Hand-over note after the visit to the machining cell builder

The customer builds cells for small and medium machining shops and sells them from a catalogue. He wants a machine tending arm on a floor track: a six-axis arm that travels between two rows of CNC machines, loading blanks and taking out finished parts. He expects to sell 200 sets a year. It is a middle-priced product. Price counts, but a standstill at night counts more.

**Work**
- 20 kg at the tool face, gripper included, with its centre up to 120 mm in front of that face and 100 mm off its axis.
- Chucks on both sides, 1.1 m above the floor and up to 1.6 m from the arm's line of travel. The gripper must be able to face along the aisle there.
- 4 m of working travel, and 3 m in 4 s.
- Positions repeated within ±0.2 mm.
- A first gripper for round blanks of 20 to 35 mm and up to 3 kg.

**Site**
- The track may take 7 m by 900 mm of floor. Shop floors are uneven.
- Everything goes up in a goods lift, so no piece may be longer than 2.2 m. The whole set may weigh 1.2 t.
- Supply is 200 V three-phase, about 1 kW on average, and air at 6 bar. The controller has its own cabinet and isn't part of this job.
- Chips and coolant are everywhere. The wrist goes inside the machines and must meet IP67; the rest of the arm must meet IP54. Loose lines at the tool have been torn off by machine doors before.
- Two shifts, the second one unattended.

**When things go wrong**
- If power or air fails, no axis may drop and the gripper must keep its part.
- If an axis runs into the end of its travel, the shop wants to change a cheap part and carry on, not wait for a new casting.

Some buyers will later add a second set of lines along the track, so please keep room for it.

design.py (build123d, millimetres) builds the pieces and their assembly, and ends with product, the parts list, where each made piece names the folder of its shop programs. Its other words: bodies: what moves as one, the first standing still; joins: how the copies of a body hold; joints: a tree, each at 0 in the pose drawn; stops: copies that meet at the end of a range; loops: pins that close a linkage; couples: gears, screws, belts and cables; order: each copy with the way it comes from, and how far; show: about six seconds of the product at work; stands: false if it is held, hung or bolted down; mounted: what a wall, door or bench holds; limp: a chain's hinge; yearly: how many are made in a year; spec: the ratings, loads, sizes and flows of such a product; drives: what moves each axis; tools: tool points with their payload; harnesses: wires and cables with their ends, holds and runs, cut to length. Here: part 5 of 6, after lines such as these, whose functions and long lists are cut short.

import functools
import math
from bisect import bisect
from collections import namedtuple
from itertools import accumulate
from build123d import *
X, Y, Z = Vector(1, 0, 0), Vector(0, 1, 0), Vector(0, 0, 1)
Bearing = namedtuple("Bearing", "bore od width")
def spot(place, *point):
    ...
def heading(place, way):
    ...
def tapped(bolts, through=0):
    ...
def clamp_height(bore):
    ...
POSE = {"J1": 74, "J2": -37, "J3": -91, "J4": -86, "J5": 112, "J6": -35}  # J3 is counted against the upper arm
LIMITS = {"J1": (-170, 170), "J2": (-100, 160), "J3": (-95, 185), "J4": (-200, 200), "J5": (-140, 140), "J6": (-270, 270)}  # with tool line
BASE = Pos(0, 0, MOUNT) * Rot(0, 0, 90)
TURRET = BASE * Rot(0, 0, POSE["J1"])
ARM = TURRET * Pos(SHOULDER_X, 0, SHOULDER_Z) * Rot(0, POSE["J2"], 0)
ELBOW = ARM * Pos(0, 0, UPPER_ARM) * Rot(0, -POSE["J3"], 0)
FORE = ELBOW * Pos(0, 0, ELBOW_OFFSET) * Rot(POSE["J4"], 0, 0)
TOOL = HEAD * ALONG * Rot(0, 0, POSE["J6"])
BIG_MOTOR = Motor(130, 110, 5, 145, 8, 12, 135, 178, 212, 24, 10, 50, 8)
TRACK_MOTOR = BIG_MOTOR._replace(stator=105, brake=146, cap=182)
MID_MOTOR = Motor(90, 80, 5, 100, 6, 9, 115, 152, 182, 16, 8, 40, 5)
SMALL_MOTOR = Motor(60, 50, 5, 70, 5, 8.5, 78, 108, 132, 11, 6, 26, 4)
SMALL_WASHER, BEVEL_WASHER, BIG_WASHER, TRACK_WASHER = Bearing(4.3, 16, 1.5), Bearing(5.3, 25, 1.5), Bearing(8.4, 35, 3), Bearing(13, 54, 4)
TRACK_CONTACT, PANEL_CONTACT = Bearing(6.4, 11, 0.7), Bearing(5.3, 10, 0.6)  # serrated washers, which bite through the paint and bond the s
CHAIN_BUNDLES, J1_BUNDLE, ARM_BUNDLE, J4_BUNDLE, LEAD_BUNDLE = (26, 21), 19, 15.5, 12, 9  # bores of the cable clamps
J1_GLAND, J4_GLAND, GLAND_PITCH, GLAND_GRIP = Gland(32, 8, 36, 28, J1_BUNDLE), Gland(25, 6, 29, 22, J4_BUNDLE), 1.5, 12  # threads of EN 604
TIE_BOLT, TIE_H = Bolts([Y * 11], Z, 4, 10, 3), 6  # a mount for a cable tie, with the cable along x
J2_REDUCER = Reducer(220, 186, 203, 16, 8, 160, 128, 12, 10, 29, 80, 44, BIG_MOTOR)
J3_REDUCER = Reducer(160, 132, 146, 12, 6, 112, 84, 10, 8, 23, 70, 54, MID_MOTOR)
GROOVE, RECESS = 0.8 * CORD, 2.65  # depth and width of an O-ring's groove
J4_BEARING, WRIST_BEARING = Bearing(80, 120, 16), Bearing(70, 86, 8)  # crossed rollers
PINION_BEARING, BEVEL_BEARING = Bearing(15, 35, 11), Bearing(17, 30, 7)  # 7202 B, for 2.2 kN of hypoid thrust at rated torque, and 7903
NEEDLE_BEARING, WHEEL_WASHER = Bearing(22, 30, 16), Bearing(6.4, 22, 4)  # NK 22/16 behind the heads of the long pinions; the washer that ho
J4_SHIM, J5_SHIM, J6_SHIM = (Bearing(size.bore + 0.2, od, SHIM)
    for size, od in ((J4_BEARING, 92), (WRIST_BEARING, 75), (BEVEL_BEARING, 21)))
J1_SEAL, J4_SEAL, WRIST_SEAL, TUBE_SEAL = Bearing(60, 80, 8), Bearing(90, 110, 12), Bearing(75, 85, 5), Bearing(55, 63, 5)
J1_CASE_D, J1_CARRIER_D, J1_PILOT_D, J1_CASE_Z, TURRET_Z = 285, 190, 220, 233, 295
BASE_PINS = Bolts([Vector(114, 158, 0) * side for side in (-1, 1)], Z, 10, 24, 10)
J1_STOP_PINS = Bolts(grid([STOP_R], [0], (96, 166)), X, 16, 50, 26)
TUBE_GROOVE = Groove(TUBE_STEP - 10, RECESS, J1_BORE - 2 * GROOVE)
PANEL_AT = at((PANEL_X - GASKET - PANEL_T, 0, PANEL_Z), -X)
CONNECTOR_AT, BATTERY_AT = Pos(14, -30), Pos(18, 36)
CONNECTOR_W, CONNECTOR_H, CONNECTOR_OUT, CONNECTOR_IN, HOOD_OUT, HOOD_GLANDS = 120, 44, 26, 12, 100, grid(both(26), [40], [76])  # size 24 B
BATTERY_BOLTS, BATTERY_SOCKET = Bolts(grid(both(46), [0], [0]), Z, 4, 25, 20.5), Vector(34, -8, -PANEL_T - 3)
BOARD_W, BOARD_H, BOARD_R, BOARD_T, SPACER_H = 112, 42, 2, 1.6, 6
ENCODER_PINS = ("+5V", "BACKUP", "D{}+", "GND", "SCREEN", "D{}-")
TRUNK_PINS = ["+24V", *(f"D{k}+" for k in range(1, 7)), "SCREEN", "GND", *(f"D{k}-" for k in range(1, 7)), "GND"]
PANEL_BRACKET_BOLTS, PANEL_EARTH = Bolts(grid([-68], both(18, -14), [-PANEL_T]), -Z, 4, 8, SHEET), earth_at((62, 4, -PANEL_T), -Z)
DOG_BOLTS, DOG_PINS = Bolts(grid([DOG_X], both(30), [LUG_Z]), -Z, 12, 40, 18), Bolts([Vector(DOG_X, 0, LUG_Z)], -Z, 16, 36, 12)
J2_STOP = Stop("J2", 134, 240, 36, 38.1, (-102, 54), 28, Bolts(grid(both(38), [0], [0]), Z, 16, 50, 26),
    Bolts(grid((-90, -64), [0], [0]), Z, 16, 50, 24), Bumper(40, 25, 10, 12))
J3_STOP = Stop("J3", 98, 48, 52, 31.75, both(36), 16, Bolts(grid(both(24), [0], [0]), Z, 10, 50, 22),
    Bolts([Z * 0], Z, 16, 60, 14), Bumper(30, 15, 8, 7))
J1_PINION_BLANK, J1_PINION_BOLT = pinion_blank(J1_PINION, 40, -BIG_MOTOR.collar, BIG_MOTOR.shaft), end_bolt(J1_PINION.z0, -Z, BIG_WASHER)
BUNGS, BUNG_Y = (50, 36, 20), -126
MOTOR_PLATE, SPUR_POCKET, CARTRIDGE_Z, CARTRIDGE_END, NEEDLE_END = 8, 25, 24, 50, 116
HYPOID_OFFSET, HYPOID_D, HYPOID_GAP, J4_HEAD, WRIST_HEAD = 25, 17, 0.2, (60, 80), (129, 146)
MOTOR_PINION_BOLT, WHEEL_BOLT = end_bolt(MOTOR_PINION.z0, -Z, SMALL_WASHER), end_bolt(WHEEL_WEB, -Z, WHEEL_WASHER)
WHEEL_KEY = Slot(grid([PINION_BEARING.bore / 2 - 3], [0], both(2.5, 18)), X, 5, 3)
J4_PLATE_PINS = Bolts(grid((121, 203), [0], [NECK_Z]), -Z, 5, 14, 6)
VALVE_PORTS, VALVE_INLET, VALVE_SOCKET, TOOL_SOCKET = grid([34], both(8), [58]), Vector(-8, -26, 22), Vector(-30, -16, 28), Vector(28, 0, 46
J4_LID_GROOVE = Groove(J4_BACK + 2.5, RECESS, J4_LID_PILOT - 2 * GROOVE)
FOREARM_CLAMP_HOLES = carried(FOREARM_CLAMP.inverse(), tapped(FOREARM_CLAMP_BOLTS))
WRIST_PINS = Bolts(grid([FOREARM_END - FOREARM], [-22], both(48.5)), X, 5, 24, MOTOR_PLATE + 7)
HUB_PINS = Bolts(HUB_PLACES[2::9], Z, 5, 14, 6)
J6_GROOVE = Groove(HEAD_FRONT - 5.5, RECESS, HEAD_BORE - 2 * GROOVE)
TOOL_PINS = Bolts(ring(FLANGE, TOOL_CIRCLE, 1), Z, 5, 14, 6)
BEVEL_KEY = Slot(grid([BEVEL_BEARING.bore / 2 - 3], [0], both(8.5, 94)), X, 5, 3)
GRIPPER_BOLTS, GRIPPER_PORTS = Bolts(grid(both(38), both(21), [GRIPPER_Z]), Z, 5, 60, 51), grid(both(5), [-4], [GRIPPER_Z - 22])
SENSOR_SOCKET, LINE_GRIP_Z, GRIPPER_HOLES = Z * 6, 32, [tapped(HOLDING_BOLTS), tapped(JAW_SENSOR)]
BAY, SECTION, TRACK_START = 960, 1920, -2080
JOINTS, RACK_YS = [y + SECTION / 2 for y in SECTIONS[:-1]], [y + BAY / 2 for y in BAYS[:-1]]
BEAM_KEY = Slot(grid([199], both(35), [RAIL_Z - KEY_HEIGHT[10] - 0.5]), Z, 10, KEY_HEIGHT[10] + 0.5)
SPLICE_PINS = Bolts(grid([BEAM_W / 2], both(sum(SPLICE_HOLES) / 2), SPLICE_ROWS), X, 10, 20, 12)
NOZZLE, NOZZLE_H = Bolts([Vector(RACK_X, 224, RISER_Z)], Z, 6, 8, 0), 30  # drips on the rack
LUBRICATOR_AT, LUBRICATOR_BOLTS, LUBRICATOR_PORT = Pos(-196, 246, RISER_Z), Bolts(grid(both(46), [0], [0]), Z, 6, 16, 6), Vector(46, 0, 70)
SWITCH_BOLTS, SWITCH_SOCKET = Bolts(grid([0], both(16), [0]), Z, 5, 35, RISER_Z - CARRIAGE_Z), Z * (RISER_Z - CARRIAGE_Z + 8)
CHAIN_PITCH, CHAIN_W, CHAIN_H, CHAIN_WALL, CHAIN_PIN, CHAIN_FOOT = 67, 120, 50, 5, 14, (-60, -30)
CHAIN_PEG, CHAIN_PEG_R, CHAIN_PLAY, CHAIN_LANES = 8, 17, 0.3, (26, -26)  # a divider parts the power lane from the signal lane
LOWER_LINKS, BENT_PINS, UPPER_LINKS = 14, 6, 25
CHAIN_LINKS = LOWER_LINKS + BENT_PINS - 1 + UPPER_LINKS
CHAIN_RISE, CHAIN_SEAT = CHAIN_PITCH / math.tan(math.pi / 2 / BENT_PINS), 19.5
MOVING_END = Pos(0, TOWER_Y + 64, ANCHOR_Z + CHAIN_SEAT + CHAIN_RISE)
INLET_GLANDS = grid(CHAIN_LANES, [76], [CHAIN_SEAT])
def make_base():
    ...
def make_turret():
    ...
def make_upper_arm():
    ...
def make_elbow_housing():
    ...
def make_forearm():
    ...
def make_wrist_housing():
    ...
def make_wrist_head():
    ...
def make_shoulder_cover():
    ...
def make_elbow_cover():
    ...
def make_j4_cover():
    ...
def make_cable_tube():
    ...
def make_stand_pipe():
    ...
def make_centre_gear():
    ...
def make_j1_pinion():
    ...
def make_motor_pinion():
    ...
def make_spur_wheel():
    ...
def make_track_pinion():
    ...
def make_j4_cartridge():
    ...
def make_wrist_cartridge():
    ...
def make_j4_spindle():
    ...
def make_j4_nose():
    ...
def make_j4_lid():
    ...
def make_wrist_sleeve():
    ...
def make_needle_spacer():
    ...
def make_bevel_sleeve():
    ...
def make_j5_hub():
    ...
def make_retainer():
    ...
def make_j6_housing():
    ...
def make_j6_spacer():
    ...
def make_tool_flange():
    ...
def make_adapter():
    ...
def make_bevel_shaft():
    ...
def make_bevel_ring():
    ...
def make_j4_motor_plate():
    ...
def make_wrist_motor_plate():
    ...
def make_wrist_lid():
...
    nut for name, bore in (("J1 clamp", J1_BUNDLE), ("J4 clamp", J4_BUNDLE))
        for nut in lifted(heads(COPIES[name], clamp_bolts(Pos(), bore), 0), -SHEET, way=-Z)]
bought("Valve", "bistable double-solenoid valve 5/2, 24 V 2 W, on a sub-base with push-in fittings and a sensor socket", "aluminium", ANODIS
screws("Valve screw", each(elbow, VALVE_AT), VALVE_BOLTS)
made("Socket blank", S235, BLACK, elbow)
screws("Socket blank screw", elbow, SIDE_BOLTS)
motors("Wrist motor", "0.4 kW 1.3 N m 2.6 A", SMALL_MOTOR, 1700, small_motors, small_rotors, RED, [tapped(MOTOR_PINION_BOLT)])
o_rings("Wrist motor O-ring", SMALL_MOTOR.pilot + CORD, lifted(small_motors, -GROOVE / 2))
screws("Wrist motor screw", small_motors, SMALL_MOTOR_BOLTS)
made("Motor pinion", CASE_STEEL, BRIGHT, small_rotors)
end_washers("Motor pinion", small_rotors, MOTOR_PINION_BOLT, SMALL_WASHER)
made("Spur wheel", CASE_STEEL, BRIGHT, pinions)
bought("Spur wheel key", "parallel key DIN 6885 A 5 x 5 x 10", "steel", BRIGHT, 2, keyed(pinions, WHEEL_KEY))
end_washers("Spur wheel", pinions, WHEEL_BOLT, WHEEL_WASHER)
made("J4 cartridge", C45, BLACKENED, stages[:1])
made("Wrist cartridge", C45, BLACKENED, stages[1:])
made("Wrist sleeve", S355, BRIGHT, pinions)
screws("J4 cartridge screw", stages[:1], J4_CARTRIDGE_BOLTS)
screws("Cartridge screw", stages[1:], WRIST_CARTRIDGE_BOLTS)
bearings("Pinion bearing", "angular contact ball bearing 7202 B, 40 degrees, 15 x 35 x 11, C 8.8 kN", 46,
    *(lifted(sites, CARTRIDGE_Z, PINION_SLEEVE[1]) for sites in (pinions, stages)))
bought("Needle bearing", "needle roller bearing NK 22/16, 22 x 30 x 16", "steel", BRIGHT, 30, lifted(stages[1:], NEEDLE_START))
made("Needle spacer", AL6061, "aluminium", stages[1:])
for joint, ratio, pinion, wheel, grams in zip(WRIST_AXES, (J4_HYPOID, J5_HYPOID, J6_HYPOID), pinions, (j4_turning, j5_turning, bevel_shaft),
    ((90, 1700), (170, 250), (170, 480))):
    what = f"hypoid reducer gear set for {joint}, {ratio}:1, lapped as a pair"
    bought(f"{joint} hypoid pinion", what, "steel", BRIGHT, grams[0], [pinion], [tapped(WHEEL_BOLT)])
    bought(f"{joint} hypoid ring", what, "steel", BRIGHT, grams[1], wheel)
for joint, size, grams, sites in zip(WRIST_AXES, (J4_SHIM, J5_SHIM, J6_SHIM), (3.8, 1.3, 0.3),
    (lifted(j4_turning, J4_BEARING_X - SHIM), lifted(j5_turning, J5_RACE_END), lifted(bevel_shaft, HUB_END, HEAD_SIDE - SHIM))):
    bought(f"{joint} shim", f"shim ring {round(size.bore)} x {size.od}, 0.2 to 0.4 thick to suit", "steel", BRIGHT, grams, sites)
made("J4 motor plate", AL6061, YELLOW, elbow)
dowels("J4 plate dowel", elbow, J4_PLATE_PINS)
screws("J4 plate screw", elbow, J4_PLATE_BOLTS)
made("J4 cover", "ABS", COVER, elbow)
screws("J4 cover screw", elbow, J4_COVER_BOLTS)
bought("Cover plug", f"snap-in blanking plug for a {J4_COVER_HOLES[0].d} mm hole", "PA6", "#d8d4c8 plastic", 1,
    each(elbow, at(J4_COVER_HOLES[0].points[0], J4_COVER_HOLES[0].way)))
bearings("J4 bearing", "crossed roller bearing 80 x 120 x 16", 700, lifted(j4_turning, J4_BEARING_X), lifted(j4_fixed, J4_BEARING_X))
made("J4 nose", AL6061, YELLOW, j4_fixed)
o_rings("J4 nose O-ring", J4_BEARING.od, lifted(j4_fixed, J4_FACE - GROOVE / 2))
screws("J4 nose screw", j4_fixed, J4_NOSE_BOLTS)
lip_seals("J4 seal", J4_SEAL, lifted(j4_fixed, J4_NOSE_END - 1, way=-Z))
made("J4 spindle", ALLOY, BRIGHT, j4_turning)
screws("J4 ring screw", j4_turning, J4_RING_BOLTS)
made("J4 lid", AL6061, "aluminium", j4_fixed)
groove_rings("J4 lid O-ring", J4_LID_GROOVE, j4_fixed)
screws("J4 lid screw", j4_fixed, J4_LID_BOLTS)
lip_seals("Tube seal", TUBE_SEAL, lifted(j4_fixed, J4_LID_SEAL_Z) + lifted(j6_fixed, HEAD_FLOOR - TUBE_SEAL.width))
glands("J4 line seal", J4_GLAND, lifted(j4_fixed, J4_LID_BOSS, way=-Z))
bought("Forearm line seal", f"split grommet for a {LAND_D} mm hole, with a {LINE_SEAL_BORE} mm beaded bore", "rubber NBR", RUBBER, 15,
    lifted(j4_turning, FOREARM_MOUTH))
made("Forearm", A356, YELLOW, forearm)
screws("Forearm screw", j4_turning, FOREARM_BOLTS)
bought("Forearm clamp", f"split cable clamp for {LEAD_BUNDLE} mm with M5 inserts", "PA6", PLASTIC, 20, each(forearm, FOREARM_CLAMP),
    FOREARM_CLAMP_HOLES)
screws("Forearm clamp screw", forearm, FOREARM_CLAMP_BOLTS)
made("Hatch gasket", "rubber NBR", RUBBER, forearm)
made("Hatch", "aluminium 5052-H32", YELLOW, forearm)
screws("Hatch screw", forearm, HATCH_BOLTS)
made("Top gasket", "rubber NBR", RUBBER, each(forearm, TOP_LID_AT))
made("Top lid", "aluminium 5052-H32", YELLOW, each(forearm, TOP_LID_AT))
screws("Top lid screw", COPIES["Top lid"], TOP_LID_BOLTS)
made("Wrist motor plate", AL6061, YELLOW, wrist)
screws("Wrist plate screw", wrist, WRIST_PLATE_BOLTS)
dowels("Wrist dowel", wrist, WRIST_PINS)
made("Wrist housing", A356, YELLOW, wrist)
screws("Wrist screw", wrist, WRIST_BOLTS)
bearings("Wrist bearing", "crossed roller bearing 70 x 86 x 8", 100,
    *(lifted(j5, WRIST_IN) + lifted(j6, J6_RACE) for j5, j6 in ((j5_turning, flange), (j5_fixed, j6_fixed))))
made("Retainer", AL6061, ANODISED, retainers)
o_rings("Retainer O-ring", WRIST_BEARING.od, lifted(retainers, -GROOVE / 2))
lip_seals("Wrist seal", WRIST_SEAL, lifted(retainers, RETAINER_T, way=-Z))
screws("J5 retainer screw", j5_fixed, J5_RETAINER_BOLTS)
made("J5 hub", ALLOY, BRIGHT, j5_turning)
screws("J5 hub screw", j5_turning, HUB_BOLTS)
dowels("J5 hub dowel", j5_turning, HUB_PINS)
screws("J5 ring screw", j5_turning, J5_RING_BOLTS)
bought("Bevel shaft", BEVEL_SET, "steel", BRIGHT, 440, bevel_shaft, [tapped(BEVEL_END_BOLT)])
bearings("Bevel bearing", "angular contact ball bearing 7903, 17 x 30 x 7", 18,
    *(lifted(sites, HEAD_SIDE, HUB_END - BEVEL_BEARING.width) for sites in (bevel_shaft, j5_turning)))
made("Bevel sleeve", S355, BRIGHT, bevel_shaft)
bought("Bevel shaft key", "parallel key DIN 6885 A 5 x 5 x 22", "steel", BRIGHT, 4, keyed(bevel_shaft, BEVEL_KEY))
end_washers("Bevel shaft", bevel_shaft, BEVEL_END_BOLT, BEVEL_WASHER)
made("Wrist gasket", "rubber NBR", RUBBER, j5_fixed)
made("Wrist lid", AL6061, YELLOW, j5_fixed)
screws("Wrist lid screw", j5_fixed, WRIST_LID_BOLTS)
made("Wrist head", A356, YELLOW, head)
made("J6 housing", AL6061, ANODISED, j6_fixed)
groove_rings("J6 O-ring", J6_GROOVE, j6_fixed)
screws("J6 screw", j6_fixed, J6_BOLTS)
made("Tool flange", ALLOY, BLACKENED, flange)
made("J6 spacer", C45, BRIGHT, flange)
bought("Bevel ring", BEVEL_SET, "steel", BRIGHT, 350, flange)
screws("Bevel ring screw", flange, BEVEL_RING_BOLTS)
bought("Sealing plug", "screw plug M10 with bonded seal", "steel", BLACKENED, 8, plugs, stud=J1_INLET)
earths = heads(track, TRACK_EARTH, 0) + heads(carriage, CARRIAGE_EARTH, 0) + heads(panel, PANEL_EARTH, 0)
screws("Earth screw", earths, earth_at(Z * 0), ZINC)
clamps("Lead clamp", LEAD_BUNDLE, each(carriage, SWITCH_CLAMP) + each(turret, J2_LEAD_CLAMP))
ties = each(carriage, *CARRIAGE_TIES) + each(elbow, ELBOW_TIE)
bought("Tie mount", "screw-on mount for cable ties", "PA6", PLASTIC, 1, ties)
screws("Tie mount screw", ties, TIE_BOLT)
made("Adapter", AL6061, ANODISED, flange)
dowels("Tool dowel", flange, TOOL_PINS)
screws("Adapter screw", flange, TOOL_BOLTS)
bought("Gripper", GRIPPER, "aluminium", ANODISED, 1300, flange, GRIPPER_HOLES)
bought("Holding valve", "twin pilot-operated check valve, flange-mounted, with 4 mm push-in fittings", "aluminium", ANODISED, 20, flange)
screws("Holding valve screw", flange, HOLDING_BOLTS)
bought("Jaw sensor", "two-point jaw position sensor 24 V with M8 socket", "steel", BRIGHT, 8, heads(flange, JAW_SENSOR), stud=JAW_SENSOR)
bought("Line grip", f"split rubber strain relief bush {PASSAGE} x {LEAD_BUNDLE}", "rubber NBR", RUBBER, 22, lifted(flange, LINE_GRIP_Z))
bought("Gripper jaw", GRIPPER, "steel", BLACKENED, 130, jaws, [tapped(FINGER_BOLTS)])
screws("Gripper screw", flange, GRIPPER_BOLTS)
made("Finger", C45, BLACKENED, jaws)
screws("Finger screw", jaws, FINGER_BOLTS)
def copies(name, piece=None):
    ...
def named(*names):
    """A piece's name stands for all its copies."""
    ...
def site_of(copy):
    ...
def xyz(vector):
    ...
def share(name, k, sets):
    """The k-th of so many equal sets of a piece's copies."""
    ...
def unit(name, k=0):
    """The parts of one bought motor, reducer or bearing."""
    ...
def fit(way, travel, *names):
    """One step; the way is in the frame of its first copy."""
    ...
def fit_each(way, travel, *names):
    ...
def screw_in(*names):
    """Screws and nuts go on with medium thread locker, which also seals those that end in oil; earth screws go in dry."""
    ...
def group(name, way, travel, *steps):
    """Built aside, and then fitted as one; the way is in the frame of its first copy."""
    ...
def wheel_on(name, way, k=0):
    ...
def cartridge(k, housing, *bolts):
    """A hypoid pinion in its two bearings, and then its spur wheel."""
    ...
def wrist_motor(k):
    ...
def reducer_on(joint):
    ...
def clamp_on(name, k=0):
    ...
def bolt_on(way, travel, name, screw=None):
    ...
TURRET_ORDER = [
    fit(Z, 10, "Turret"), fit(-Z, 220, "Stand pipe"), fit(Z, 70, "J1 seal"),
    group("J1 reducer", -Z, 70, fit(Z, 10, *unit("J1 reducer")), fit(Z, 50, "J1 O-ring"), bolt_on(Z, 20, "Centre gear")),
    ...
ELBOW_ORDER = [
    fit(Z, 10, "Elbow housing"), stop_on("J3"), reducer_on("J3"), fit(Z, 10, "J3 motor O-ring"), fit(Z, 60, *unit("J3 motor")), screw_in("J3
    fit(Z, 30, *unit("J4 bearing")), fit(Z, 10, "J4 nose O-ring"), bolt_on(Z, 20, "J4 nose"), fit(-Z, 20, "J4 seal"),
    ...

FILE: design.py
HEAD_ORDER = [
    fit(Z, 10, "Wrist head"), fit(Z, 60, "Tube seal-2"), fit(Z, 20, "J5 hub dowel"),
    group("J5 hub", Z, 40, fit(Z, 10, "J5 hub"), fit(-Z, 20, *unit("Bevel bearing", 0)), fit(-Z, 10, "J6 shim-2"), fit(-Z, 80, "Bevel shaft"),
        fit(Z, 60, "Bevel sleeve"), fit(Z, 50, *unit("Bevel bearing", 1)), fit(Z, 50, "J6 shim-1"), fit(Z, 10, "Bevel shaft key")),
    screw_in("J5 hub screw"),
    group("J6 output", Z, 70, fit(Z, 10, "J6 housing"), fit(-Z, 10, "J6 O-ring"), fit(Z, 20, *unit("Wrist bearing", 1)),
        fit(Z, 10, "Retainer O-ring-2"), fit(Z, 90, "Tool flange"), fit(-Z, 70, "J6 spacer"), bolt_on(-Z, 50, "Bevel ring")),
    bolt_on(Z, 30, "Retainer-2", "J6 screw"), fit(-Z, 20, "Wrist seal-2")]
WRIST_ORDER = [
    fit(Z, 10, "Wrist housing"), fit(-Z, 20, *unit("Wrist bearing", 0)), fit(Z, 10, "Retainer O-ring-1"),
    bolt_on(Z, 20, "Retainer-1", "J5 retainer screw"), fit(-Z, 20, "Wrist seal-1"),
    group("head", Y, 70, *HEAD_ORDER), fit(Z, 50, "J5 shim"), bolt_on(Z, 50, "J5 hypoid ring", "J5 ring screw"),
    fit_each(-Z, 130, "Needle bearing", "Needle spacer"),
    *(cartridge(k + 1, f"Wrist cartridge-{k + 1}", *share("Cartridge screw", k, 2)) for k in range(2)),
    fit(Z, 50, "J6 hypoid ring"), bolt_on(Z, 20, "Bevel shaft washer", "Bevel shaft screw"), fit(Z, 10, "Wrist gasket"),
    bolt_on(Z, 10, "Wrist lid"),
    group("wrist drives", -X, 40, fit(Z, 10, "Wrist motor plate"), wrist_motor(1), wrist_motor(2)), screw_in("Wrist plate screw")]
PANEL_ORDER = [
    fit(Z, 10, "Connector panel"), fit(Z, 30, "Base connector", "Connector hood"), screw_in("Connector screw"),
    bolt_on(Z, 20, "Battery box"),
    fit(Z, 10, "Board spacer"), bolt_on(Z, 10, "Encoder board", "Board screw"), bolt_on(-Z, 20, "Panel bracket"), clamp_on("J1 clamp"),
    screw_in(*share("Clamp nut", 0, 3), "Earth screw-3")]
ARM_ORDER = [
    group("turret", Z, 300, *TURRET_ORDER), screw_in("Base screw"), reducer_on("J2"), fit_each(Z, 10, "Main motor O-ring"),
    fit(Z, 70, *unit("Main motor", 1)), screw_in(*share("Main motor screw", 1, 2)),
    clamp_on("Lead clamp", 1), group("upper arm", -Y, 20, fit(Z, 10, "Upper arm"), fit(-Z, 10, *named("Port O-ring")[1:])),
    screw_in("J2 carrier screw"), bolt_on(Z, 10, "J2 cap"), clamp_on("Arm clamp", 1), clamp_on("Arm clamp", 2),
    group("elbow", Y, 30, *ELBOW_ORDER), screw_in("J3 carrier screw"), bolt_on(Z, 10, "J3 cap"),
    group("J1 motor", Z, 70, fit(Z, 10, *unit("Main motor", 0)), wheel_on("J1 pinion", -Z)),
    fit_each(Z, 220, *share("Main motor screw", 0, 2)),
    group("cable shield", -X, 160, fit(Z, 10, "Cable shield"), clamp_on("J1 clamp", 1), screw_in(*share("Clamp nut", 1, 3))),
    screw_in("Cable shield screw"), clamp_on("Arm clamp"),
    fit(Z, 20, "Wrist dowel"), group("wrist", X, 160, *WRIST_ORDER), fit_each(Z, 34, *named("Wrist screw")[:-1]),
    fit(Z, 80, "Wrist screw-6"), screw_in("Sealing plug"),
    fit(Z, 20, "Tool dowel"), bolt_on(Z, 20, "Adapter"),
    group("gripper", Z, 40, fit(Z, 30, "Gripper", "Gripper jaw"), fit(Z, 20, "Jaw sensor"), bolt_on(-Z, 20, "Holding valve")), screw_in("Gripper screw"),
    fit(-Z, 28, "Line grip"), bolt_on(Z, 20, "Finger"),
    fit(-X, 10, "Panel gasket"), group("panel", Z, 130, *PANEL_ORDER), fit(Z, 10, "Panel washer"), screw_in("Panel screw"),
    fit_each(Z, 15, "Large bung", "Middle bung", "Small bung"), bolt_on(-Y, 40, "Arm duct"), fit(-Y, 10, "Hatch gasket"),
    bolt_on(-Y, 10, "Hatch"), fit(Z, 10, "Top gasket"), bolt_on(Z, 10, "Top lid"),
    bolt_on(-Z, 180, "J4 cover"), fit(Z, 10, "Cover plug"), bolt_on(Y, 220, "Elbow cover"), bolt_on(Y, 240, "Shoulder cover")]


# ---------------------------------------------------------------- joints and drives
def hinge(sites, on_body, name=None):
    """About the z axis of a site; an arm axis has its limits, counted from the pose."""
    body, place = sites[0]
    limits = {"range": [limit - POSE[name] for limit in LIMITS[name]]} if name else {}
    return {"name": name or body, "type": "hinge", "on": on_body, "moves": body, "at": xyz(place.position), "axis": xyz(heading(place, Z)),
        **limits}


def couple(follows, drive, ratio, follower, driver, **words):
    return {"follows": follows, "drive": drive, "ratio": ratio, "between": named(follower, driver), **words}


def servo(joint, motor, k, rated, peak, speed, **words):
    return {"joint": joint, "by": [f"{motor} stator-{k}", f"{motor} rotor-{k}"], "rated": rated, "peak": peak, "speed": speed,
        "brake": True, **words}


def ride(count, seconds, start, end, fine=9):
    """The chain's upper run slopes to its bracket."""
    steps, clock = [], lambda part: seconds * math.acos(1 - 2 * part) / math.pi
    for k in range(1, fine * count + 1):
        rolled = round(k / fine - 0.045 * math.sin(math.tau * k / fine), 6)
        part, angles, top = rolled / count, pin_angles(rolled), LOWER_LINKS + math.ceil(k / fine) + BENT_PINS - 1
        slope = math.degrees(math.asin((link_places(angles)[top].position - MOVING_END.position).Z / (CHAIN_LINKS - top) / CHAIN_PITCH))
        angles[top], angles[-1] = angles[top] + slope, -slope
        move = {"track": (link_places(angles)[-1].position - MOVING_END.position).Y,
            **{joint: start[joint] + part * (end[joint] - start[joint]) for joint in end},
                **{link.body: now - drawn for link, now, drawn in zip(links[1:], angles[2:], pin_angles(0)[2:])}}
        steps.append({"move": {joint: round(value, 4) for joint, value in move.items()},
            "seconds": round(clock(part) - sum(step["seconds"] for step in steps), 3), "steady": True})
    return steps


def section_of(copy):
    return bisect(JOINTS, site_of(copy).place.position.Y) + 1


def joined(how, firsts, seconds):
    return [[first, second, how] for first, second in zip(firsts, seconds)]


REACH, RETRACT = {"J1": 16, "J2": 62, "J3": 78, "J4": 86, "J5": -74, "J6": 35}, {"J2": 10, "J3": 30, "J5": -78}
BODIES = {}
for copy in named(*PIECES):
    BODIES.setdefault(site_of(copy).body, []).append(copy)


# ---------------------------------------------------------------- wiring
# The controller stands in its own cabinet and plugs into the track inlet, which also takes in the air at 6 bar.
# It holds the fuses, the seven amplifiers, and the stop circuit that cuts them and drops the brakes.
# Each motor has its earth core. Track, carriage and panel are bonded through the connectors' leading earth contacts, one wire to a terminal;
# the rails bridge the beam's joints on bare seats, and serrated washers bond troughs, anchor plate and base.
# 200 V three-phase, one amplifier each: track 8 A, J1 and J2 11 A, J3 6 A, J4 to J6 2.6 A. Sheathed, screened chain cables carry it along the track,
# and fine-stranded torsion wires through the arm. These lie loose only in the base, the stand pipe and the forearm, where they twist freely on the axes of
# J1 and J4; elsewhere they run in closed, oil-proof sleeves up to the motors' plugs. The sleeves are potted where the two glands grip them.
# 24 V, 5 A: one output for each brake (BK) and for both coils of the gripper's valve; it also feeds the jaw sensor, and the two limit switches in the stop circuit.
# 24 V, fused at 1 A: the encoder board, which makes 5 V, 1 A for the arm's six encoders and adds the battery's 6 V. The farthest gets 4.9 V.
# 5 V, 0.1 A: the track's encoder, which counts its turns by gears and needs no battery. Each encoder has its own screened cable and data pair (D).
# Modules of the base connector: pins 1 to 8, 16 A 400 V; 9 to 24, two of 10 A 250 V; brakes 25 to 36, a third; signals 37 to 58, one of 25 pins; air.
# The inlet has two more: the track motor 59 to 64, and its encoder and the switches 65 to 75.
POWER = {1: ("AWG14", 11), 2: ("AWG14", 11), 3: ("AWG18", 6), 4: ("AWG20", 2.6), 5: ("AWG20", 2.6), 6: ("AWG20", 2.6), 7: ("AWG16", 8)}  # 7 is the track
M23_PINS, M17_PINS = (1, 2, 6, 3, 4, 5), (1, 2, 3, 7, 4, 5)  # of U, V, W, earth, BK+ and BK-: 3 and 7 are the leading earth contacts
ENCODER_CABLE, CORE_COLOURS = {"kind": "6x0.14 screened twisted-pair robot cable",
    "d": 4}, "red orange white black green blue yellow violet grey pink brown".split()


def end_on(copy, by, point, way, **words):
    """In the frame of the copy."""
    return {"on": copy, "by": by, "at": xyz(spot(site_of(copy).place, point)), "out": xyz(heading(site_of(copy).place, way)), **words}


def motor_ends(axis, motor, size, k, plug):
    (power, encoder), small, cap = motor_sockets(size), size == SMALL_MOTOR, f"{motor} encoder-{k}"
    words = {"row": xyz(heading(site_of(cap).place, Y if small else X)), "keyed": "numbered sleeve"}
    return {f"power{axis}": end_on(cap if small else f"{motor} brake-{k}", plug, *power, **words),
        f"encoder{axis}": end_on(cap, "M8 6" if small else "M12 8", *encoder, **words)}


def earth_end(k, way):
    return end_on(f"Earth screw-{k}", "ring M4", Z * -PANEL_EARTH.grip, way, row=xyz(heading(earths[k - 1].place, Z)))


def earth_wire(pin, end):
    return ["PE", pin, f"{end}.1", "2.5 mm2 flex 600 V green-yellow", 0]


def tied(k, d):
    return {"tie": f"Tie mount-{k}", **breakout(ties[k - 1].place, Z * (TIE_H + d / 2), X)}


def clamped(copy, bore, x=0):
    place = site_of(copy).place
    return {"by": copy, "at": xyz(spot(place, x, 0, clamp_height(bore) / 2)), "along": xyz(heading(place, X))}


def sealed(copy, gland):
    return {"by": copy, **breakout(site_of(copy).place, Z * (gland.height - GLAND_GRIP / 2), Z)}


def breakout(frame, point, way):
    return {"at": xyz(spot(frame, point)), "along": xyz(heading(frame, Vector(way).normalized()))}


def via(frame, *points):
    return [xyz(spot(frame, point)) for point in points]


def sleeved(*run):
    return {"via": list(run), "cover": "sleeve"}


def motor_lines(axis):
    """Phases, earth and brake of one axis: net, pin of the heavy-duty connectors, pin of the motor's plug, colour and amps."""
    amps, (power, brake) = POWER[axis][1], (4 * axis - 3, BRAKE_PIN + 2 * axis - 2) if axis in ARM_AXES else (TRACK_MOTOR_PIN, TRACK_MOTOR_PIN + 4)
    return list(zip((f"U{axis}", f"V{axis}", f"W{axis}", "PE", f"BK+{axis}", f"BK-{axis}"), (*range(power, power + 4), brake, brake + 1),
        M17_PINS if 3 <= axis <= 6 else M23_PINS, ("brown", "black", "grey", "green-yellow", "red", "blue"), (amps, amps, amps, 0, 0.6, 0.6)))


def power_wires(axis):
    return [[net, f"base.{pin}", f"power{axis}.{contact}", f"{'AWG22' if 'BK' in net else POWER[axis][0]} flex PTFE 600 V {colour}", amps]
        for net, pin, contact, colour, amps in motor_lines(axis)]


def through_cores(axes, lines):
    """Pin to pin, from the inlet to the hood."""
    return [[net, str(pin), str(pin), colour, amps] for axis in axes for net, pin, _, colour, amps in motor_lines(axis)[lines]]


def chain_cable(kind, d, to, wires):
    return {"kind": f"{kind} robot cable", "d": d, "from": "inlet", "to": to, "cores": wires}


def lane_ends(k):
    return {"inlet": end_on("Track inlet-1", "heavy-duty 78", INLET_GLANDS[k], Y, drawn="Track inlet-1", fitted_in_place=True, **HEAVY),
        "hood": end_on("Base connector-1", "heavy-duty 60", HOOD_GLANDS[k], Y, drawn="Connector hood-1", fitted_in_place=True, **HEAVY)}


def lane_holds(k):
    return {name: {"by": copy, **breakout(site_of(copy).place, (0, -CHAIN_LANES[k], CHAIN_SEAT), X)}
        for name, copy in zip(("fixed", "moving"), named("Track clamp"))}


def lane_runs(k):
    """Through the chain, and on under the base to the hood."""
    x = CHAIN_LANES[k] - CONNECTOR_AT.position.X
    return [["inlet", 87, "fixed"], {"via": ["fixed", CHAIN_LINKS * CHAIN_PITCH + 150, "moving"], "chain": True}, ["moving", 69, "carriage"],
        {"via": ["carriage", 670, [x + 8, 190, 347], [x + 4, 40, 345], [x, -150, 345], [x, -212, 372], "hood"], "cover": "ties"}]


def cores(nets, first=1, last=1, amps=0.1):
    return [[net, str(first + k), str(last + k), CORE_COLOURS[k % len(CORE_COLOURS)], amps] for k, net in enumerate(nets)]


def hose(d, source, to):
    return {"kind": f"white PU hose {d}x{d * 2 // 3}", "d": d, "from": source, "to": to}


ARM_AXES, BRAKE_PIN, TRUNK_PIN, VALVE_PIN, TRACK_MOTOR_PIN, TRACK_PIN, SWITCH_PINS = range(1, 7), 25, 37, 53, 59, 65, (70, 73)
VALVE_NETS, HEAVY = ("+24V", "OPENED", "0V", "GRIPPED", "OPEN", "CLOSE"), {"amps": 16, "keyed": "coded frame"}  # the first four go on to the sensor's M8 plug
ARM_HARNESS = {
    "name": "Arm", "after": "J3 cap screw-1",

    "ends": {
        "base": {**end_on("Connector hood-1", "heavy-duty 60", Z * -CONNECTOR_IN, -Z, **HEAVY), "drawn": "Base connector-1",
            "fitted_in_place": True},
        "trunk": {"board": "Encoder board-1", "ref": "J7"},
        **{f"board{k}": {"board": "Encoder board-1", "ref": f"J{k}", "keyed": "numbered sleeve"} for k in ARM_AXES},
        **motor_ends(1, "Main motor", BIG_MOTOR, 1, "M23 6"), **motor_ends(2, "Main motor", BIG_MOTOR, 2, "M23 6"),
        **motor_ends(3, "J3 motor", MID_MOTOR, 1, "M17 7"),
        **{end: what for k in (1, 2, 3) for end, what in motor_ends(k + 3, "Wrist motor", SMALL_MOTOR, k, "M17 7").items()},
        "earth": earth_end(3, -X), "valve": end_on("Valve-1", "M12 8", VALVE_SOCKET, -Y),
        "tool socket": end_on("Valve-1", "M8 4", TOOL_SOCKET, X), "sensor": end_on("Jaw sensor-1", "M8 4", SENSOR_SOCKET, Z),
        "air": end_on("Valve-1", "fitting", VALVE_INLET, -Y),
        **{f"port{k}": end_on("Valve-1", "fitting", port, X) for k, port in enumerate(VALVE_PORTS)},
        **{f"gripper{k}": end_on("Holding valve-1", "fitting", port, -Z) for k, port in enumerate(GRIPPER_PORTS)}},
    "holds": {
        "in base": clamped("J1 clamp-1", J1_BUNDLE), "on turret": clamped("J1 clamp-2", J1_BUNDLE),
        **{name: clamped(copy, ARM_BUNDLE) for name, copy in zip(("before J2", "after J2", "before J3", "after J3"), named("Arm clamp"))},
        "before J4": clamped("J4 clamp-1", J4_BUNDLE), "after J4": clamped("Forearm clamp-1", LEAD_BUNDLE, -7),
        "J1 gland": sealed("J1 line seal-1", J1_GLAND), "J4 gland": sealed("J4 line seal-1", J4_GLAND),
        "turret fork": breakout(TURRET, (-94, -36, 462), (-1, 0, -3)), "shoulder": breakout(TURRET, (-62, 10, 406), (1, 2, 0)),
        "J1 fork": breakout(TURRET, (-58, 154, 412), (1, 1, 0)), "wrist fork": breakout(FORE, (546, 21, 0), X),
        "cheek": clamped("Lead clamp-2", LEAD_BUNDLE), "valve tie": tied(3, 9),
        "elbow": breakout(ELBOW, (96, -80, 146), -X), "guard": breakout(ELBOW, (30, -74, 140), -X),
        "J3 fork": breakout(ELBOW, (-40, 26, -70), X),
        "J4 fork": breakout(ELBOW, (162, -76, 14), (0, 1, -8)), "valve fork": breakout(ELBOW, (116, -100, 325), Z),
        "hose fork": breakout(ELBOW, (226, 0, 396), X),
        "wrist": {"by": "Line grip-1", "after": "Line grip-1", **breakout(TOOL, Z * LINE_GRIP_Z, Z)}},
    "runs": [
        ["base", 65, "earth"], ["base", 120, "in base"], ["base", 125, *via(BASE * PANEL_AT, (10, 0, -60)), "trunk"],
        *([f"board{k}", length, "in base"] for k, length in zip(ARM_AXES, (125, 110, 100, 100, 100, 105))),
        ["in base", 510, *via(BASE, (-10, -28, 112), (34, -14, 116), (26, 0, 164), (0, 0, 210), (0, 0, 400)), "J1 gland"],
        sleeved("J1 gland", 150, *via(TURRET, (-32, -18, 566)), "on turret"), sleeved("on turret", 41, "turret fork"),
        sleeved("turret fork", 100, *via(TURRET, (-92, -26, 420)), "shoulder"),
        sleeved("shoulder", 150, *via(TURRET, (-72, 70, 412), (-72, 125, 412)), "J1 fork"),
        sleeved("J1 fork", 95, "power1"), ["J1 fork", 120, "encoder1"],
        sleeved("shoulder", 160, *via(TURRET, (0, 30, 408)), "cheek"), sleeved("cheek", 125, "power2"), ["cheek", 165, "encoder2"],
        sleeved("turret fork", 120, *via(TURRET, (-108, -44, 406)), "before J2"),
        sleeved("before J2", 640, *via(TURRET, (-40, -200, 384), (50, -295, 420), (140, -300, 500)), *via(ARM, (0, -245, 90)), "after J2"),
        sleeved("after J2", 430, "before J3"),
        sleeved("before J3", 660, *via(ARM, (0, -245, 720), (40, -310, 780)),
            *via(ELBOW, (130, -280, 130), (235, -170, 160), (225, -95, 146)), "after J3"),
        sleeved("after J3", 70, "elbow"), sleeved("elbow", 70, "guard"),
        sleeved("guard", 365, *via(ELBOW, (-18, -30, 138), (-18, 10, 136), (-22, 34, 84), (-64, 30, 36), (-68, 26, -44)), "J3 fork"),
        sleeved("J3 fork", 75, "power3"), ["J3 fork", 100, "encoder3"],
        sleeved("elbow", 160, *via(ELBOW, (130, -84, 96), (160, -76, 50)), "J4 fork"),
        sleeved("J4 fork", 60, "power4"), ["J4 fork", 67, "encoder4"],
        sleeved("elbow", 125, *via(ELBOW, (122, -102, 190)), "valve tie", 80, "valve fork"), sleeved("valve fork", 80, "valve"),
        ["valve fork", 90, "air"],
        *([f"port{k}", 65, "hose fork"] for k in range(2)), ["tool socket", 38, "hose fork"],
        ["hose fork", 395, *via(ELBOW, (270, -45, 350), (235, -105, 280), (150, -108, 190)), "elbow"],
        sleeved("guard", 115, *via(ELBOW, (-8, -46, 142)), "before J4"), sleeved("before J4", 100, *via(ELBOW, (34, -5, 240)), "J4 gland"),
        ["J4 gland", 460, *via(FORE, (280, 8, 0), (440, 24, 0)), "after J4", 25, "wrist fork"],
        *(run for k, side in ((5, -1), (6, 1)) for run in (
            sleeved("wrist fork", 145, *via(FORE, (575, 22, 26 * side), (540, 24, 46 * side)), f"power{k}"),
            ["wrist fork", 165, *via(FORE, (580, 8, 22 * side), (550, -14, 34 * side)), f"encoder{k}"])),
        # The tool lines pass the forearm's clamp, so that J4 and J6 twist all their length
        sleeved("J4 gland", 970, *via(FORE, (280, -6, 0), (600, 0, 0), (720, 0, 0)), *via(TOOL, (0, 0, -20)), "wrist"),
        *(["wrist", 60, f"gripper{k}"] for k in range(2)), ["wrist", 50, "sensor"]],
    "wires": [
        *(wire for k in ARM_AXES for wire in power_wires(k)), earth_wire("base.PE", "earth"),
        *([net, f"base.{VALVE_PIN + k}", f"valve.{k + 1}", f"AWG24 flex PTFE {CORE_COLOURS[k]}", 0.1] for k, net in enumerate(VALVE_NETS))],
    "cables": [
        {"kind": "16x0.14 twisted-pair robot cable", "d": 6.5, "from": "base", "to": "trunk",
            "cores": cores(TRUNK_PINS, TRUNK_PIN, amps=0.15)},
        *({**ENCODER_CABLE, "from": f"board{k}", "to": f"encoder{k}", "cores": cores([net.format(k) for net in ENCODER_PINS])}
            for k in ARM_AXES),
        {"kind": "4x0.14 robot cable", "d": 3.5, "from": "tool socket", "to": "sensor", "cores": cores(VALVE_NETS[:4])},
        hose(6, "base", "air"), *(hose(4, f"port{k}", f"gripper{k}") for k in range(2))]}
TRACK_MOTOR_ENDS = motor_ends(7, "Track motor", TRACK_MOTOR, 1, "M23 6")
TRACK_HARNESS = {
    "name": "Track",
    "ends": {**lane_ends(0), "power7": TRACK_MOTOR_ENDS["power7"], "track earth": earth_end(1, -Y), "carriage earth": earth_end(2, -X)},
    "holds": {**lane_holds(0), "carriage": breakout(Pos(), (CHAIN_LANES[0], 320, 443), (0, -5, -3)), "motor tie": tied(1, 10)},
    "runs": [*lane_runs(0), ["inlet", 85, "track earth"], ["carriage", 165, "carriage earth"], ["carriage", 185, "motor tie", 225, "power7"]],
    "wires": [earth_wire("inlet.PE2", "track earth"), earth_wire("hood.PE2", "carriage earth")],
    "cables": [
        chain_cable("8x2.5 screened 600 V", 13.5, "hood", through_cores(ARM_AXES[:2], slice(4))),
        chain_cable("16x1 screened 600 V", 13, "hood", through_cores(ARM_AXES[2:], slice(4))),
        chain_cable("1x2.5", 5, "hood", [["PE", "PE", "PE", "green-yellow", 0]]),
        chain_cable("6x1.5 screened 600 V", 10, "power7", [[net, str(pin), str(contact), *rest] for net, pin, contact, *rest in motor_lines(7)])]}
TRACK_SIGNALS = {
    "name": "Track signals",
    "ends": {**lane_ends(1), "encoder7": TRACK_MOTOR_ENDS["encoder7"],
        **{f"switch{k}": end_on(copy, "M12 4", SWITCH_SOCKET, Z, keyed="numbered sleeve") for k, copy in enumerate(named("Limit switch"))}},
    "holds": {**lane_holds(1), "carriage": breakout(Pos(), (CHAIN_LANES[1], 320, 443), (0, -5, -3)),
        "switches": clamped("Lead clamp-1", LEAD_BUNDLE), "motor tie": tied(2, 4)},
    "runs": [*lane_runs(1), ["carriage", 290, [-20, 280, 385], [30, 235, 322], "motor tie", 305, "encoder7"],
        ["carriage", 200, [-40, 295, 385], [-70, 325, 335], "switches"], *(["switches", 175, [-190, 335, 385], f"switch{k}"] for k in range(2))],
    "cables": [
        chain_cable("16x0.5 screened twisted-pair", 10.5, "hood", cores(TRUNK_PINS, TRUNK_PIN, TRUNK_PIN, 0.15)),
        chain_cable("12x0.5", 9, "hood", through_cores(ARM_AXES, slice(4, 6))),
        chain_cable("6x0.25", 5.5, "hood", cores(VALVE_NETS, VALVE_PIN, VALVE_PIN)),
        {**ENCODER_CABLE, "from": "inlet", "to": "encoder7", "cores": cores([net.format(7) for net in ENCODER_PINS if net != "BACKUP"], TRACK_PIN)},
        *(chain_cable("3x0.25 screened", 4.5, f"switch{k}", cores(("+24V", f"LIMIT{k + 1}", "0V"), pin)) for k, pin in enumerate(SWITCH_PINS)),
        hose(6, "inlet", "hood")]}
BATTERY_LEAD = {
    "name": "Battery", "after": "Board screw-1",
    "ends": {"board": {"board": "Encoder board-1", "ref": "J8"}, "box": end_on("Battery box-1", "lead", BATTERY_SOCKET, -Z)},
    "runs": [["box", 45, "board"]],
    "wires": [["BATTERY", "box.1", "board.1", "AWG24 red", 0.01], ["GND", "box.2", "board.2", "AWG24 black", 0.01]]}
OIL_LINE = {
    "name": "Oil line", "ends": {"pump": end_on("Lubricator-1", "fitting", LUBRICATOR_PORT, X),
        "nozzle": end_on("Nozzle-1", "fitting", Z * NOZZLE_H, Z)},
    "runs": [["pump", 405, [0, 246, 385], [170, 226, 385], "nozzle"]], "cables": [hose(4, "pump", "nozzle")]}

if __name__ == "__main__":
    assembly = Compound(children=[
        *copies("Beam tube", make_beam_tube()),  # Beam tube
        *copies("Left seat bar", make_left_seat_bar()),  # Left seat bar
        *copies("Right seat bar", make_right_seat_bar()),  # Right seat bar
        *copies("Foot plate", make_foot_plate()),  # Foot plate
        *copies("Jack screw", make_jack_screw()),  # Jack screw
        *copies("Lock nut", hex_nut(16)),  # Lock nut
        *copies("Floor anchor", make_floor_anchor()),  # Floor anchor
        *copies("Beam key", parallel_key(BEAM_KEY)),  # Beam key
        *copies("Splice shim", make_splice_shim()),  # Splice shim
        *copies("Splice plate", make_splice_plate()),  # Splice plate
        *copies("Splice screw"),  # Splice screw
        *copies("Splice dowel", dowel(SPLICE_PINS)),  # Splice dowel
        *copies("Rail", rail(SECTION)),  # Rail
        *copies("Short rail", rail(BAY)),  # Short rail
        *copies("Rail screw"),  # Rail screw
        *copies("Rail cap", make_rail_cap()),  # Rail cap
        *copies("Rack", make_rack()),  # Rack
        *copies("Short rack", make_short_rack()),  # Short rack
        *copies("Rack screw"),  # Rack screw
        *copies("Trough", make_trough()),  # Trough
        *copies("Trough screw"),  # Trough screw
        *copies("Side bracket", make_side_bracket()),  # Side bracket
        *copies("Bracket screw"),  # Bracket screw
        *copies("Beam cap", make_beam_cap()),  # Beam cap
        *copies("End plate", make_end_plate()),  # End plate
        *copies("Stand off", make_stand_off()),  # Stand off
        *copies("End plate screw"),  # End plate screw
        *copies("Buffer", make_buffer()),  # Buffer
        *copies("Limit flag", make_limit_flag()),  # Limit flag
        *copies("Flag screw"),  # Flag screw
        *copies("Anchor plate", make_anchor_plate()),  # Anchor plate
        *copies("Anchor plate screw"),  # Anchor plate screw
        *copies("Contact washer", washer(TRACK_CONTACT)),  # Contact washer
        *copies("Track inlet", make_track_inlet()),  # Track inlet
        *copies("Inlet screw"),  # Inlet screw
        *copies("Guide block", make_guide_block()),  # Guide block
        *copies("Wiper", make_wiper()),  # Wiper
        *copies("Wiper screw"),  # Wiper screw
        *copies("Saddle", make_saddle()),  # Saddle
        *copies("Block screw"),  # Block screw
        *copies("Carriage", make_carriage()),  # Carriage
        *copies("Riser", make_riser()),  # Riser
        *copies("Saddle screw"),  # Saddle screw
        *copies("Drive plate", make_drive_plate()),  # Drive plate
        *copies("Drive plate screw"),  # Drive plate screw
        *copies("Gearbox case", make_gearbox()),  # Gearbox case
        *copies("Gearbox output", make_gearbox_output()),  # Gearbox output
        *copies("Gearbox input", make_gearbox_input()),  # Gearbox input
        *copies("Gearbox screw"),  # Gearbox screw
        *copies("Track pinion", make_track_pinion()),  # Track pinion
        *copies("Track pinion washer", washer(TRACK_WASHER)),  # Track pinion washer
        *copies("Track pinion screw"),  # Track pinion screw
        *copies("Pinion guard", make_pinion_guard()),  # Pinion guard
        *copies("Pinion guard screw"),  # Pinion guard screw
        *copies("Track motor stator", motor_stator(TRACK_MOTOR)),  # Track motor stator
        *copies("Track motor rotor", motor_rotor(TRACK_MOTOR)),  # Track motor rotor
        *copies("Track motor brake", motor_brake(TRACK_MOTOR)),  # Track motor brake
        *copies("Track motor encoder", motor_encoder(TRACK_MOTOR)),  # Track motor encoder
        *copies("Track motor screw"),  # Track motor screw
        *copies("Nozzle", make_nozzle()),  # Nozzle
        *copies("Lubricator", make_lubricator()),  # Lubricator
        *copies("Lubricator screw"),  # Lubricator screw
        *copies("Limit switch", make_limit_switch()),  # Limit switch
        *copies("Switch screw"),  # Switch screw
        *copies("Tow arm", make_tow_arm()),  # Tow arm
        *copies("Tow arm screw"),  # Tow arm screw
        *copies("Chain tower", make_chain_tower()),  # Chain tower
        *copies("Tower screw"),  # Tower screw
        *copies("Chain link", make_chain_link()),  # Chain link
        *copies("Fixed chain end", chain_end(male=True)),  # Fixed chain end
        *copies("Moving chain end", chain_end(male=False)),  # Moving chain end
        *copies("Chain end screw"),  # Chain end screw
        *copies("Track clamp", make_track_clamp()),  # Track clamp
        *copies("Track clamp screw"),  # Track clamp screw
        *copies("Base", make_base()),  # Base
        *copies("Base dowel", dowel(BASE_PINS)),  # Base dowel
        *copies("Base screw"),  # Base screw
        *copies("J1 stop", make_j1_stop()),  # J1 stop
        *copies("J1 stop screw"),  # J1 stop screw
        *copies("J1 stop dowel", dowel(J1_STOP_PINS)),  # J1 stop dowel
        *copies("Cable tube", make_cable_tube()),  # Cable tube
        *copies("Cable tube O-ring", o_ring(TUBE_GROOVE.d)),  # Cable tube O-ring
        *copies("Cable tube screw"),  # Cable tube screw
        *copies("Floor gasket", make_floor_gasket()),  # Floor gasket
        *copies("Base floor", make_base_floor()),  # Base floor
        *copies("Base floor screw"),  # Base floor screw
        *copies("Panel gasket", make_panel_gasket()),  # Panel gasket
        *copies("Connector panel", make_connector_panel()),  # Connector panel
        *copies("Panel screw"),  # Panel screw
        *copies("Panel washer", washer(PANEL_CONTACT)),  # Panel washer
        *copies("Base connector", make_base_connector()),  # Base connector
        *copies("Connector hood", make_connector_hood()),  # Connector hood
        *copies("Connector screw"),  # Connector screw
        *copies("Battery box", make_battery_box()),  # Battery box
        *copies("Battery box screw"),  # Battery box screw
        *copies("Encoder board", make_encoder_board()),  # Encoder board
        *copies("Board spacer", washer(Bearing(3.2, 6, SPACER_H))),  # Board spacer
        *copies("Board screw"),  # Board screw
        *copies("Panel bracket", make_panel_bracket()),  # Panel bracket
        *copies("Panel bracket screw"),  # Panel bracket screw
        *copies("J1 reducer case", make_j1_case()),  # J1 reducer case
        *copies("J1 reducer carrier", make_j1_carrier()),  # J1 reducer carrier
        *copies("J1 reducer input", make_j1_input()),  # J1 reducer input
        *copies("J1 O-ring", o_ring(J1_PILOT_D - 2 * GROOVE)),  # J1 O-ring
        *copies("J1 carrier screw"),  # J1 carrier screw
        *copies("J1 case screw"),  # J1 case screw
        *copies("Centre gear", make_centre_gear()),  # Centre gear
        *copies("Centre gear screw"),  # Centre gear screw
        *copies("Turret", make_turret()),  # Turret
        *copies("J1 seal", lip_seal(J1_SEAL)),  # J1 seal
        *copies("Stand pipe", make_stand_pipe()),  # Stand pipe
        *copies("J1 dog", make_j1_dog()),  # J1 dog
        *copies("J1 dog screw"),  # J1 dog screw
        *copies("J1 dog dowel", dowel(DOG_PINS)),  # J1 dog dowel
        *copies("Main motor stator", motor_stator(BIG_MOTOR)),  # Main motor stator
        *copies("Main motor rotor", motor_rotor(BIG_MOTOR, tapped(J1_PINION_BOLT))),  # Main motor rotor
        *copies("Main motor brake", motor_brake(BIG_MOTOR)),  # Main motor brake
        *copies("Main motor encoder", motor_encoder(BIG_MOTOR)),  # Main motor encoder
        *copies("Main motor O-ring", motor_ring(BIG_MOTOR)),  # Main motor O-ring
        *copies("Main motor screw"),  # Main motor screw
        *copies("J1 pinion", make_j1_pinion()),  # J1 pinion
        *copies("J1 pinion washer", washer(BIG_WASHER)),  # J1 pinion washer
        *copies("J1 pinion screw"),  # J1 pinion screw
        *copies("Cable shield", make_cable_shield()),  # Cable shield
        *copies("Cable shield screw"),  # Cable shield screw
        *copies("J1 clamp", cable_clamp(J1_BUNDLE)),  # J1 clamp
        *copies("J1 clamp screw"),  # J1 clamp screw
        *copies("Shoulder cover", make_shoulder_cover()),  # Shoulder cover
        *copies("Shoulder cover screw"),  # Shoulder cover screw
        *copies("J2 reducer case", reducer_case(J2_REDUCER)),  # J2 reducer case
        *copies("J2 reducer carrier", reducer_carrier(J2_REDUCER)),  # J2 reducer carrier
        *copies("J2 reducer input", reducer_input(J2_REDUCER)),  # J2 reducer input
        *copies("J2 O-ring", o_ring(J2_REDUCER.body - 2 * GROOVE)),  # J2 O-ring
        *copies("J2 case screw"),  # J2 case screw
        *copies("J2 carrier screw"),  # J2 carrier screw
        *copies("J2 cap", make_j2_cap()),  # J2 cap
        *copies("J2 cap screw"),  # J2 cap screw
        *copies("J3 reducer case", reducer_case(J3_REDUCER)),  # J3 reducer case
        *copies("J3 reducer carrier", reducer_carrier(J3_REDUCER)),  # J3 reducer carrier
        *copies("J3 reducer input", reducer_input(J3_REDUCER)),  # J3 reducer input
        *copies("J3 O-ring", o_ring(J3_REDUCER.body - 2 * GROOVE)),  # J3 O-ring
        *copies("J3 case screw"),  # J3 case screw
        *copies("J3 carrier screw"),  # J3 carrier screw
        *copies("J3 cap", make_j3_cap()),  # J3 cap
        *copies("J3 cap screw"),  # J3 cap screw
        *copies("Upper arm", make_upper_arm()),  # Upper arm
        *copies("Port O-ring", make_port_ring()),  # Port O-ring
        *copies("J2 stop", make_j2_stop()),  # J2 stop
        *copies("J2 stop screw"),  # J2 stop screw
        *copies("J2 stop dowel", dowel(J2_STOP.pins)),  # J2 stop dowel
        *copies("J3 stop", make_j3_stop()),  # J3 stop
        *copies("J3 stop screw"),  # J3 stop screw
        *copies("J3 stop dowel", dowel(J3_STOP.pins)),  # J3 stop dowel
        *copies("J2 bumper", bumper(J2_STOP)),  # J2 bumper
        *copies("J3 bumper", bumper(J3_STOP)),  # J3 bumper
        *copies("Large bung", bung(BUNGS[0])),  # Large bung
        *copies("Middle bung", bung(BUNGS[1])),  # Middle bung
        *copies("Small bung", bung(BUNGS[2])),  # Small bung
        *copies("Arm duct", make_arm_duct()),  # Arm duct
        *copies("Arm duct screw"),  # Arm duct screw
        *copies("Arm clamp", cable_clamp(ARM_BUNDLE)),  # Arm clamp
        *copies("Arm clamp screw"),  # Arm clamp screw
        *copies("J3 motor stator", motor_stator(MID_MOTOR)),  # J3 motor stator
        *copies("J3 motor rotor", motor_rotor(MID_MOTOR)),  # J3 motor rotor
        *copies("J3 motor brake", motor_brake(MID_MOTOR)),  # J3 motor brake
        *copies("J3 motor encoder", motor_encoder(MID_MOTOR)),  # J3 motor encoder
        *copies("J3 motor O-ring", motor_ring(MID_MOTOR)),  # J3 motor O-ring
        *copies("J3 motor screw"),  # J3 motor screw
        *copies("Elbow housing", make_elbow_housing()),  # Elbow housing
        *copies("Elbow cover", make_elbow_cover()),  # Elbow cover
        *copies("Elbow cover screw"),  # Elbow cover screw
        *copies("Cable guard", make_cable_guard()),  # Cable guard
        *copies("Cable guard screw"),  # Cable guard screw
        *copies("Grommet", make_grommet()),  # Grommet
        *copies("J4 clamp", cable_clamp(J4_BUNDLE)),  # J4 clamp
        *copies("J4 clamp screw"),  # J4 clamp screw
        *copies("Clamp nut", hex_nut(5)),  # Clamp nut
        *copies("Valve", make_valve()),  # Valve
        *copies("Valve screw"),  # Valve screw
        *copies("Socket blank", make_socket_blank()),  # Socket blank
        *copies("Socket blank screw"),  # Socket blank screw
        *copies("Wrist motor stator", motor_stator(SMALL_MOTOR)),  # Wrist motor stator
        *copies("Wrist motor rotor", motor_rotor(SMALL_MOTOR, tapped(MOTOR_PINION_BOLT))),  # Wrist motor rotor
        *copies("Wrist motor brake", motor_brake(SMALL_MOTOR)),  # Wrist motor brake
        *copies("Wrist motor encoder", motor_encoder(SMALL_MOTOR)),  # Wrist motor encoder
        *copies("Wrist motor O-ring", motor_ring(SMALL_MOTOR)),  # Wrist motor O-ring
        *copies("Wrist motor screw"),  # Wrist motor screw
        *copies("Motor pinion", make_motor_pinion()),  # Motor pinion
        *copies("Motor pinion washer", washer(SMALL_WASHER)),  # Motor pinion washer
        *copies("Motor pinion screw"),  # Motor pinion screw
        *copies("Spur wheel", make_spur_wheel()),  # Spur wheel
        *copies("Spur wheel key", parallel_key(WHEEL_KEY)),  # Spur wheel key
        *copies("Spur wheel washer", washer(WHEEL_WASHER)),  # Spur wheel washer
        *copies("Spur wheel screw"),  # Spur wheel screw
        *copies("J4 cartridge", make_j4_cartridge()),  # J4 cartridge
        *copies("Wrist cartridge", make_wrist_cartridge()),  # Wrist cartridge
        *copies("Wrist sleeve", make_wrist_sleeve()),  # Wrist sleeve
        *copies("Cartridge screw"),  # Cartridge screw
        *copies("J4 cartridge screw"),  # J4 cartridge screw
        *copies("Needle bearing", make_needle_bearing()),  # Needle bearing
        *copies("Needle spacer", make_needle_spacer()),  # Needle spacer
        *copies("Pinion bearing inner", bearing_ring(PINION_BEARING, outer=False)),  # Pinion bearing inner
        *copies("Pinion bearing outer", bearing_ring(PINION_BEARING, outer=True)),  # Pinion bearing outer
        *copies("J4 hypoid pinion", hypoid_pinion(CARTRIDGE_END + 4, J4_HEAD)),  # J4 hypoid pinion
        *copies("J4 hypoid ring", make_j4_ring_gear()),  # J4 hypoid ring
        *copies("J5 hypoid pinion", hypoid_pinion(NEEDLE_END, WRIST_HEAD)),  # J5 hypoid pinion
        *copies("J5 hypoid ring", make_j5_ring_gear()),  # J5 hypoid ring
        *copies("J6 hypoid pinion", hypoid_pinion(NEEDLE_END, WRIST_HEAD)),  # J6 hypoid pinion
        *copies("J6 hypoid ring", make_j6_ring_gear()),  # J6 hypoid ring
        *copies("J4 shim", washer(J4_SHIM)),  # J4 shim
        *copies("J5 shim", washer(J5_SHIM)),  # J5 shim
        *copies("J6 shim", washer(J6_SHIM)),  # J6 shim
        *copies("J4 motor plate", make_j4_motor_plate()),  # J4 motor plate
        *copies("J4 plate dowel", dowel(J4_PLATE_PINS)),  # J4 plate dowel
        *copies("J4 plate screw"),  # J4 plate screw
        *copies("J4 cover", make_j4_cover()),  # J4 cover
        *copies("J4 cover screw"),  # J4 cover screw
        *copies("Cover plug", make_cover_plug()),  # Cover plug
        *copies("J4 bearing inner", bearing_ring(J4_BEARING, outer=False)),  # J4 bearing inner
        *copies("J4 bearing outer", bearing_ring(J4_BEARING, outer=True)),  # J4 bearing outer
        *copies("J4 nose", make_j4_nose()),  # J4 nose
        *copies("J4 nose O-ring", face_ring(J4_BEARING)),  # J4 nose O-ring
        *copies("J4 nose screw"),  # J4 nose screw
        *copies("J4 seal", lip_seal(J4_SEAL)),  # J4 seal
        *copies("J4 spindle", make_j4_spindle()),  # J4 spindle
        *copies("J4 ring screw"),  # J4 ring screw
        *copies("J4 lid", make_j4_lid()),  # J4 lid
        *copies("J4 lid O-ring", o_ring(J4_LID_GROOVE.d)),  # J4 lid O-ring
        *copies("J4 lid screw"),  # J4 lid screw
        *copies("Tube seal", lip_seal(TUBE_SEAL)),  # Tube seal
        *copies("J1 line seal", cable_gland(J1_GLAND)),  # J1 line seal
        *copies("J4 line seal", cable_gland(J4_GLAND)),  # J4 line seal
        *copies("Forearm line seal", make_line_seal()),  # Forearm line seal
        *copies("Forearm", make_forearm()),  # Forearm
        *copies("Forearm screw"),  # Forearm screw
        *copies("Forearm clamp", cable_clamp(LEAD_BUNDLE, *FOREARM_CLAMP_HOLES)),  # Forearm clamp
        *copies("Forearm clamp screw"),  # Forearm clamp screw
        *copies("Hatch gasket", make_hatch_gasket()),  # Hatch gasket
        *copies("Hatch", make_hatch()),  # Hatch
        *copies("Hatch screw"),  # Hatch screw
        *copies("Top gasket", make_top_gasket()),  # Top gasket
        *copies("Top lid", make_top_lid()),  # Top lid
        *copies("Top lid screw"),  # Top lid screw
        *copies("Wrist motor plate", make_wrist_motor_plate()),  # Wrist motor plate
        *copies("Wrist plate screw"),  # Wrist plate screw
        *copies("Wrist dowel", dowel(WRIST_PINS)),  # Wrist dowel
        *copies("Wrist housing", make_wrist_housing()),  # Wrist housing
        *copies("Wrist screw"),  # Wrist screw
        *copies("Wrist bearing inner", bearing_ring(WRIST_BEARING, outer=False)),  # Wrist bearing inner
        *copies("Wrist bearing outer", bearing_ring(WRIST_BEARING, outer=True)),  # Wrist bearing outer
        *copies("Retainer", make_retainer()),  # Retainer
        *copies("Retainer O-ring", face_ring(WRIST_BEARING)),  # Retainer O-ring
        *copies("Wrist seal", lip_seal(WRIST_SEAL)),  # Wrist seal
        *copies("J5 retainer screw"),  # J5 retainer screw
        *copies("J5 hub", make_j5_hub()),  # J5 hub
        *copies("J5 hub screw"),  # J5 hub screw
        *copies("J5 hub dowel", dowel(HUB_PINS)),  # J5 hub dowel
        *copies("J5 ring screw"),  # J5 ring screw
        *copies("Bevel shaft", make_bevel_shaft()),  # Bevel shaft
        *copies("Bevel bearing inner", bearing_ring(BEVEL_BEARING, outer=False)),  # Bevel bearing inner
        *copies("Bevel bearing outer", bearing_ring(BEVEL_BEARING, outer=True)),  # Bevel bearing outer
        *copies("Bevel sleeve", make_bevel_sleeve()),  # Bevel sleeve
        *copies("Bevel shaft key", parallel_key(BEVEL_KEY)),  # Bevel shaft key
        *copies("Bevel shaft washer", washer(BEVEL_WASHER)),  # Bevel shaft washer
        *copies("Bevel shaft screw"),  # Bevel shaft screw
        *copies("Wrist gasket", make_wrist_gasket()),  # Wrist gasket
        *copies("Wrist lid", make_wrist_lid()),  # Wrist lid
        *copies("Wrist lid screw"),  # Wrist lid screw
        *copies("Wrist head", make_wrist_head()),  # Wrist head
        *copies("J6 housing", make_j6_housing()),  # J6 housing
        *copies("J6 O-ring", o_ring(J6_GROOVE.d)),  # J6 O-ring
        *copies("J6 screw"),  # J6 screw
        *copies("Tool flange", make_tool_flange()),  # Tool flange
        *copies("J6 spacer", make_j6_spacer()),  # J6 spacer
        *copies("Bevel ring", make_bevel_ring()),  # Bevel ring
        *copies("Bevel ring screw"),  # Bevel ring screw
        *copies("Sealing plug", make_plug()),  # Sealing plug
        *copies("Earth screw"),  # Earth screw
        *copies("Lead clamp", cable_clamp(LEAD_BUNDLE)),  # Lead clamp
        *copies("Lead clamp screw"),  # Lead clamp screw
        *copies("Tie mount", make_tie_mount()),  # Tie mount
        *copies("Tie mount screw"),  # Tie mount screw
        *copies("Adapter", make_adapter()),  # Adapter
        *copies("Tool dowel", dowel(TOOL_PINS)),  # Tool dowel
        *copies("Adapter screw"),  # Adapter screw
        *copies("Gripper", make_gripper()),  # Gripper
        *copies("Holding valve", make_holding_valve()),  # Holding valve
        *copies("Holding valve screw"),  # Holding valve screw
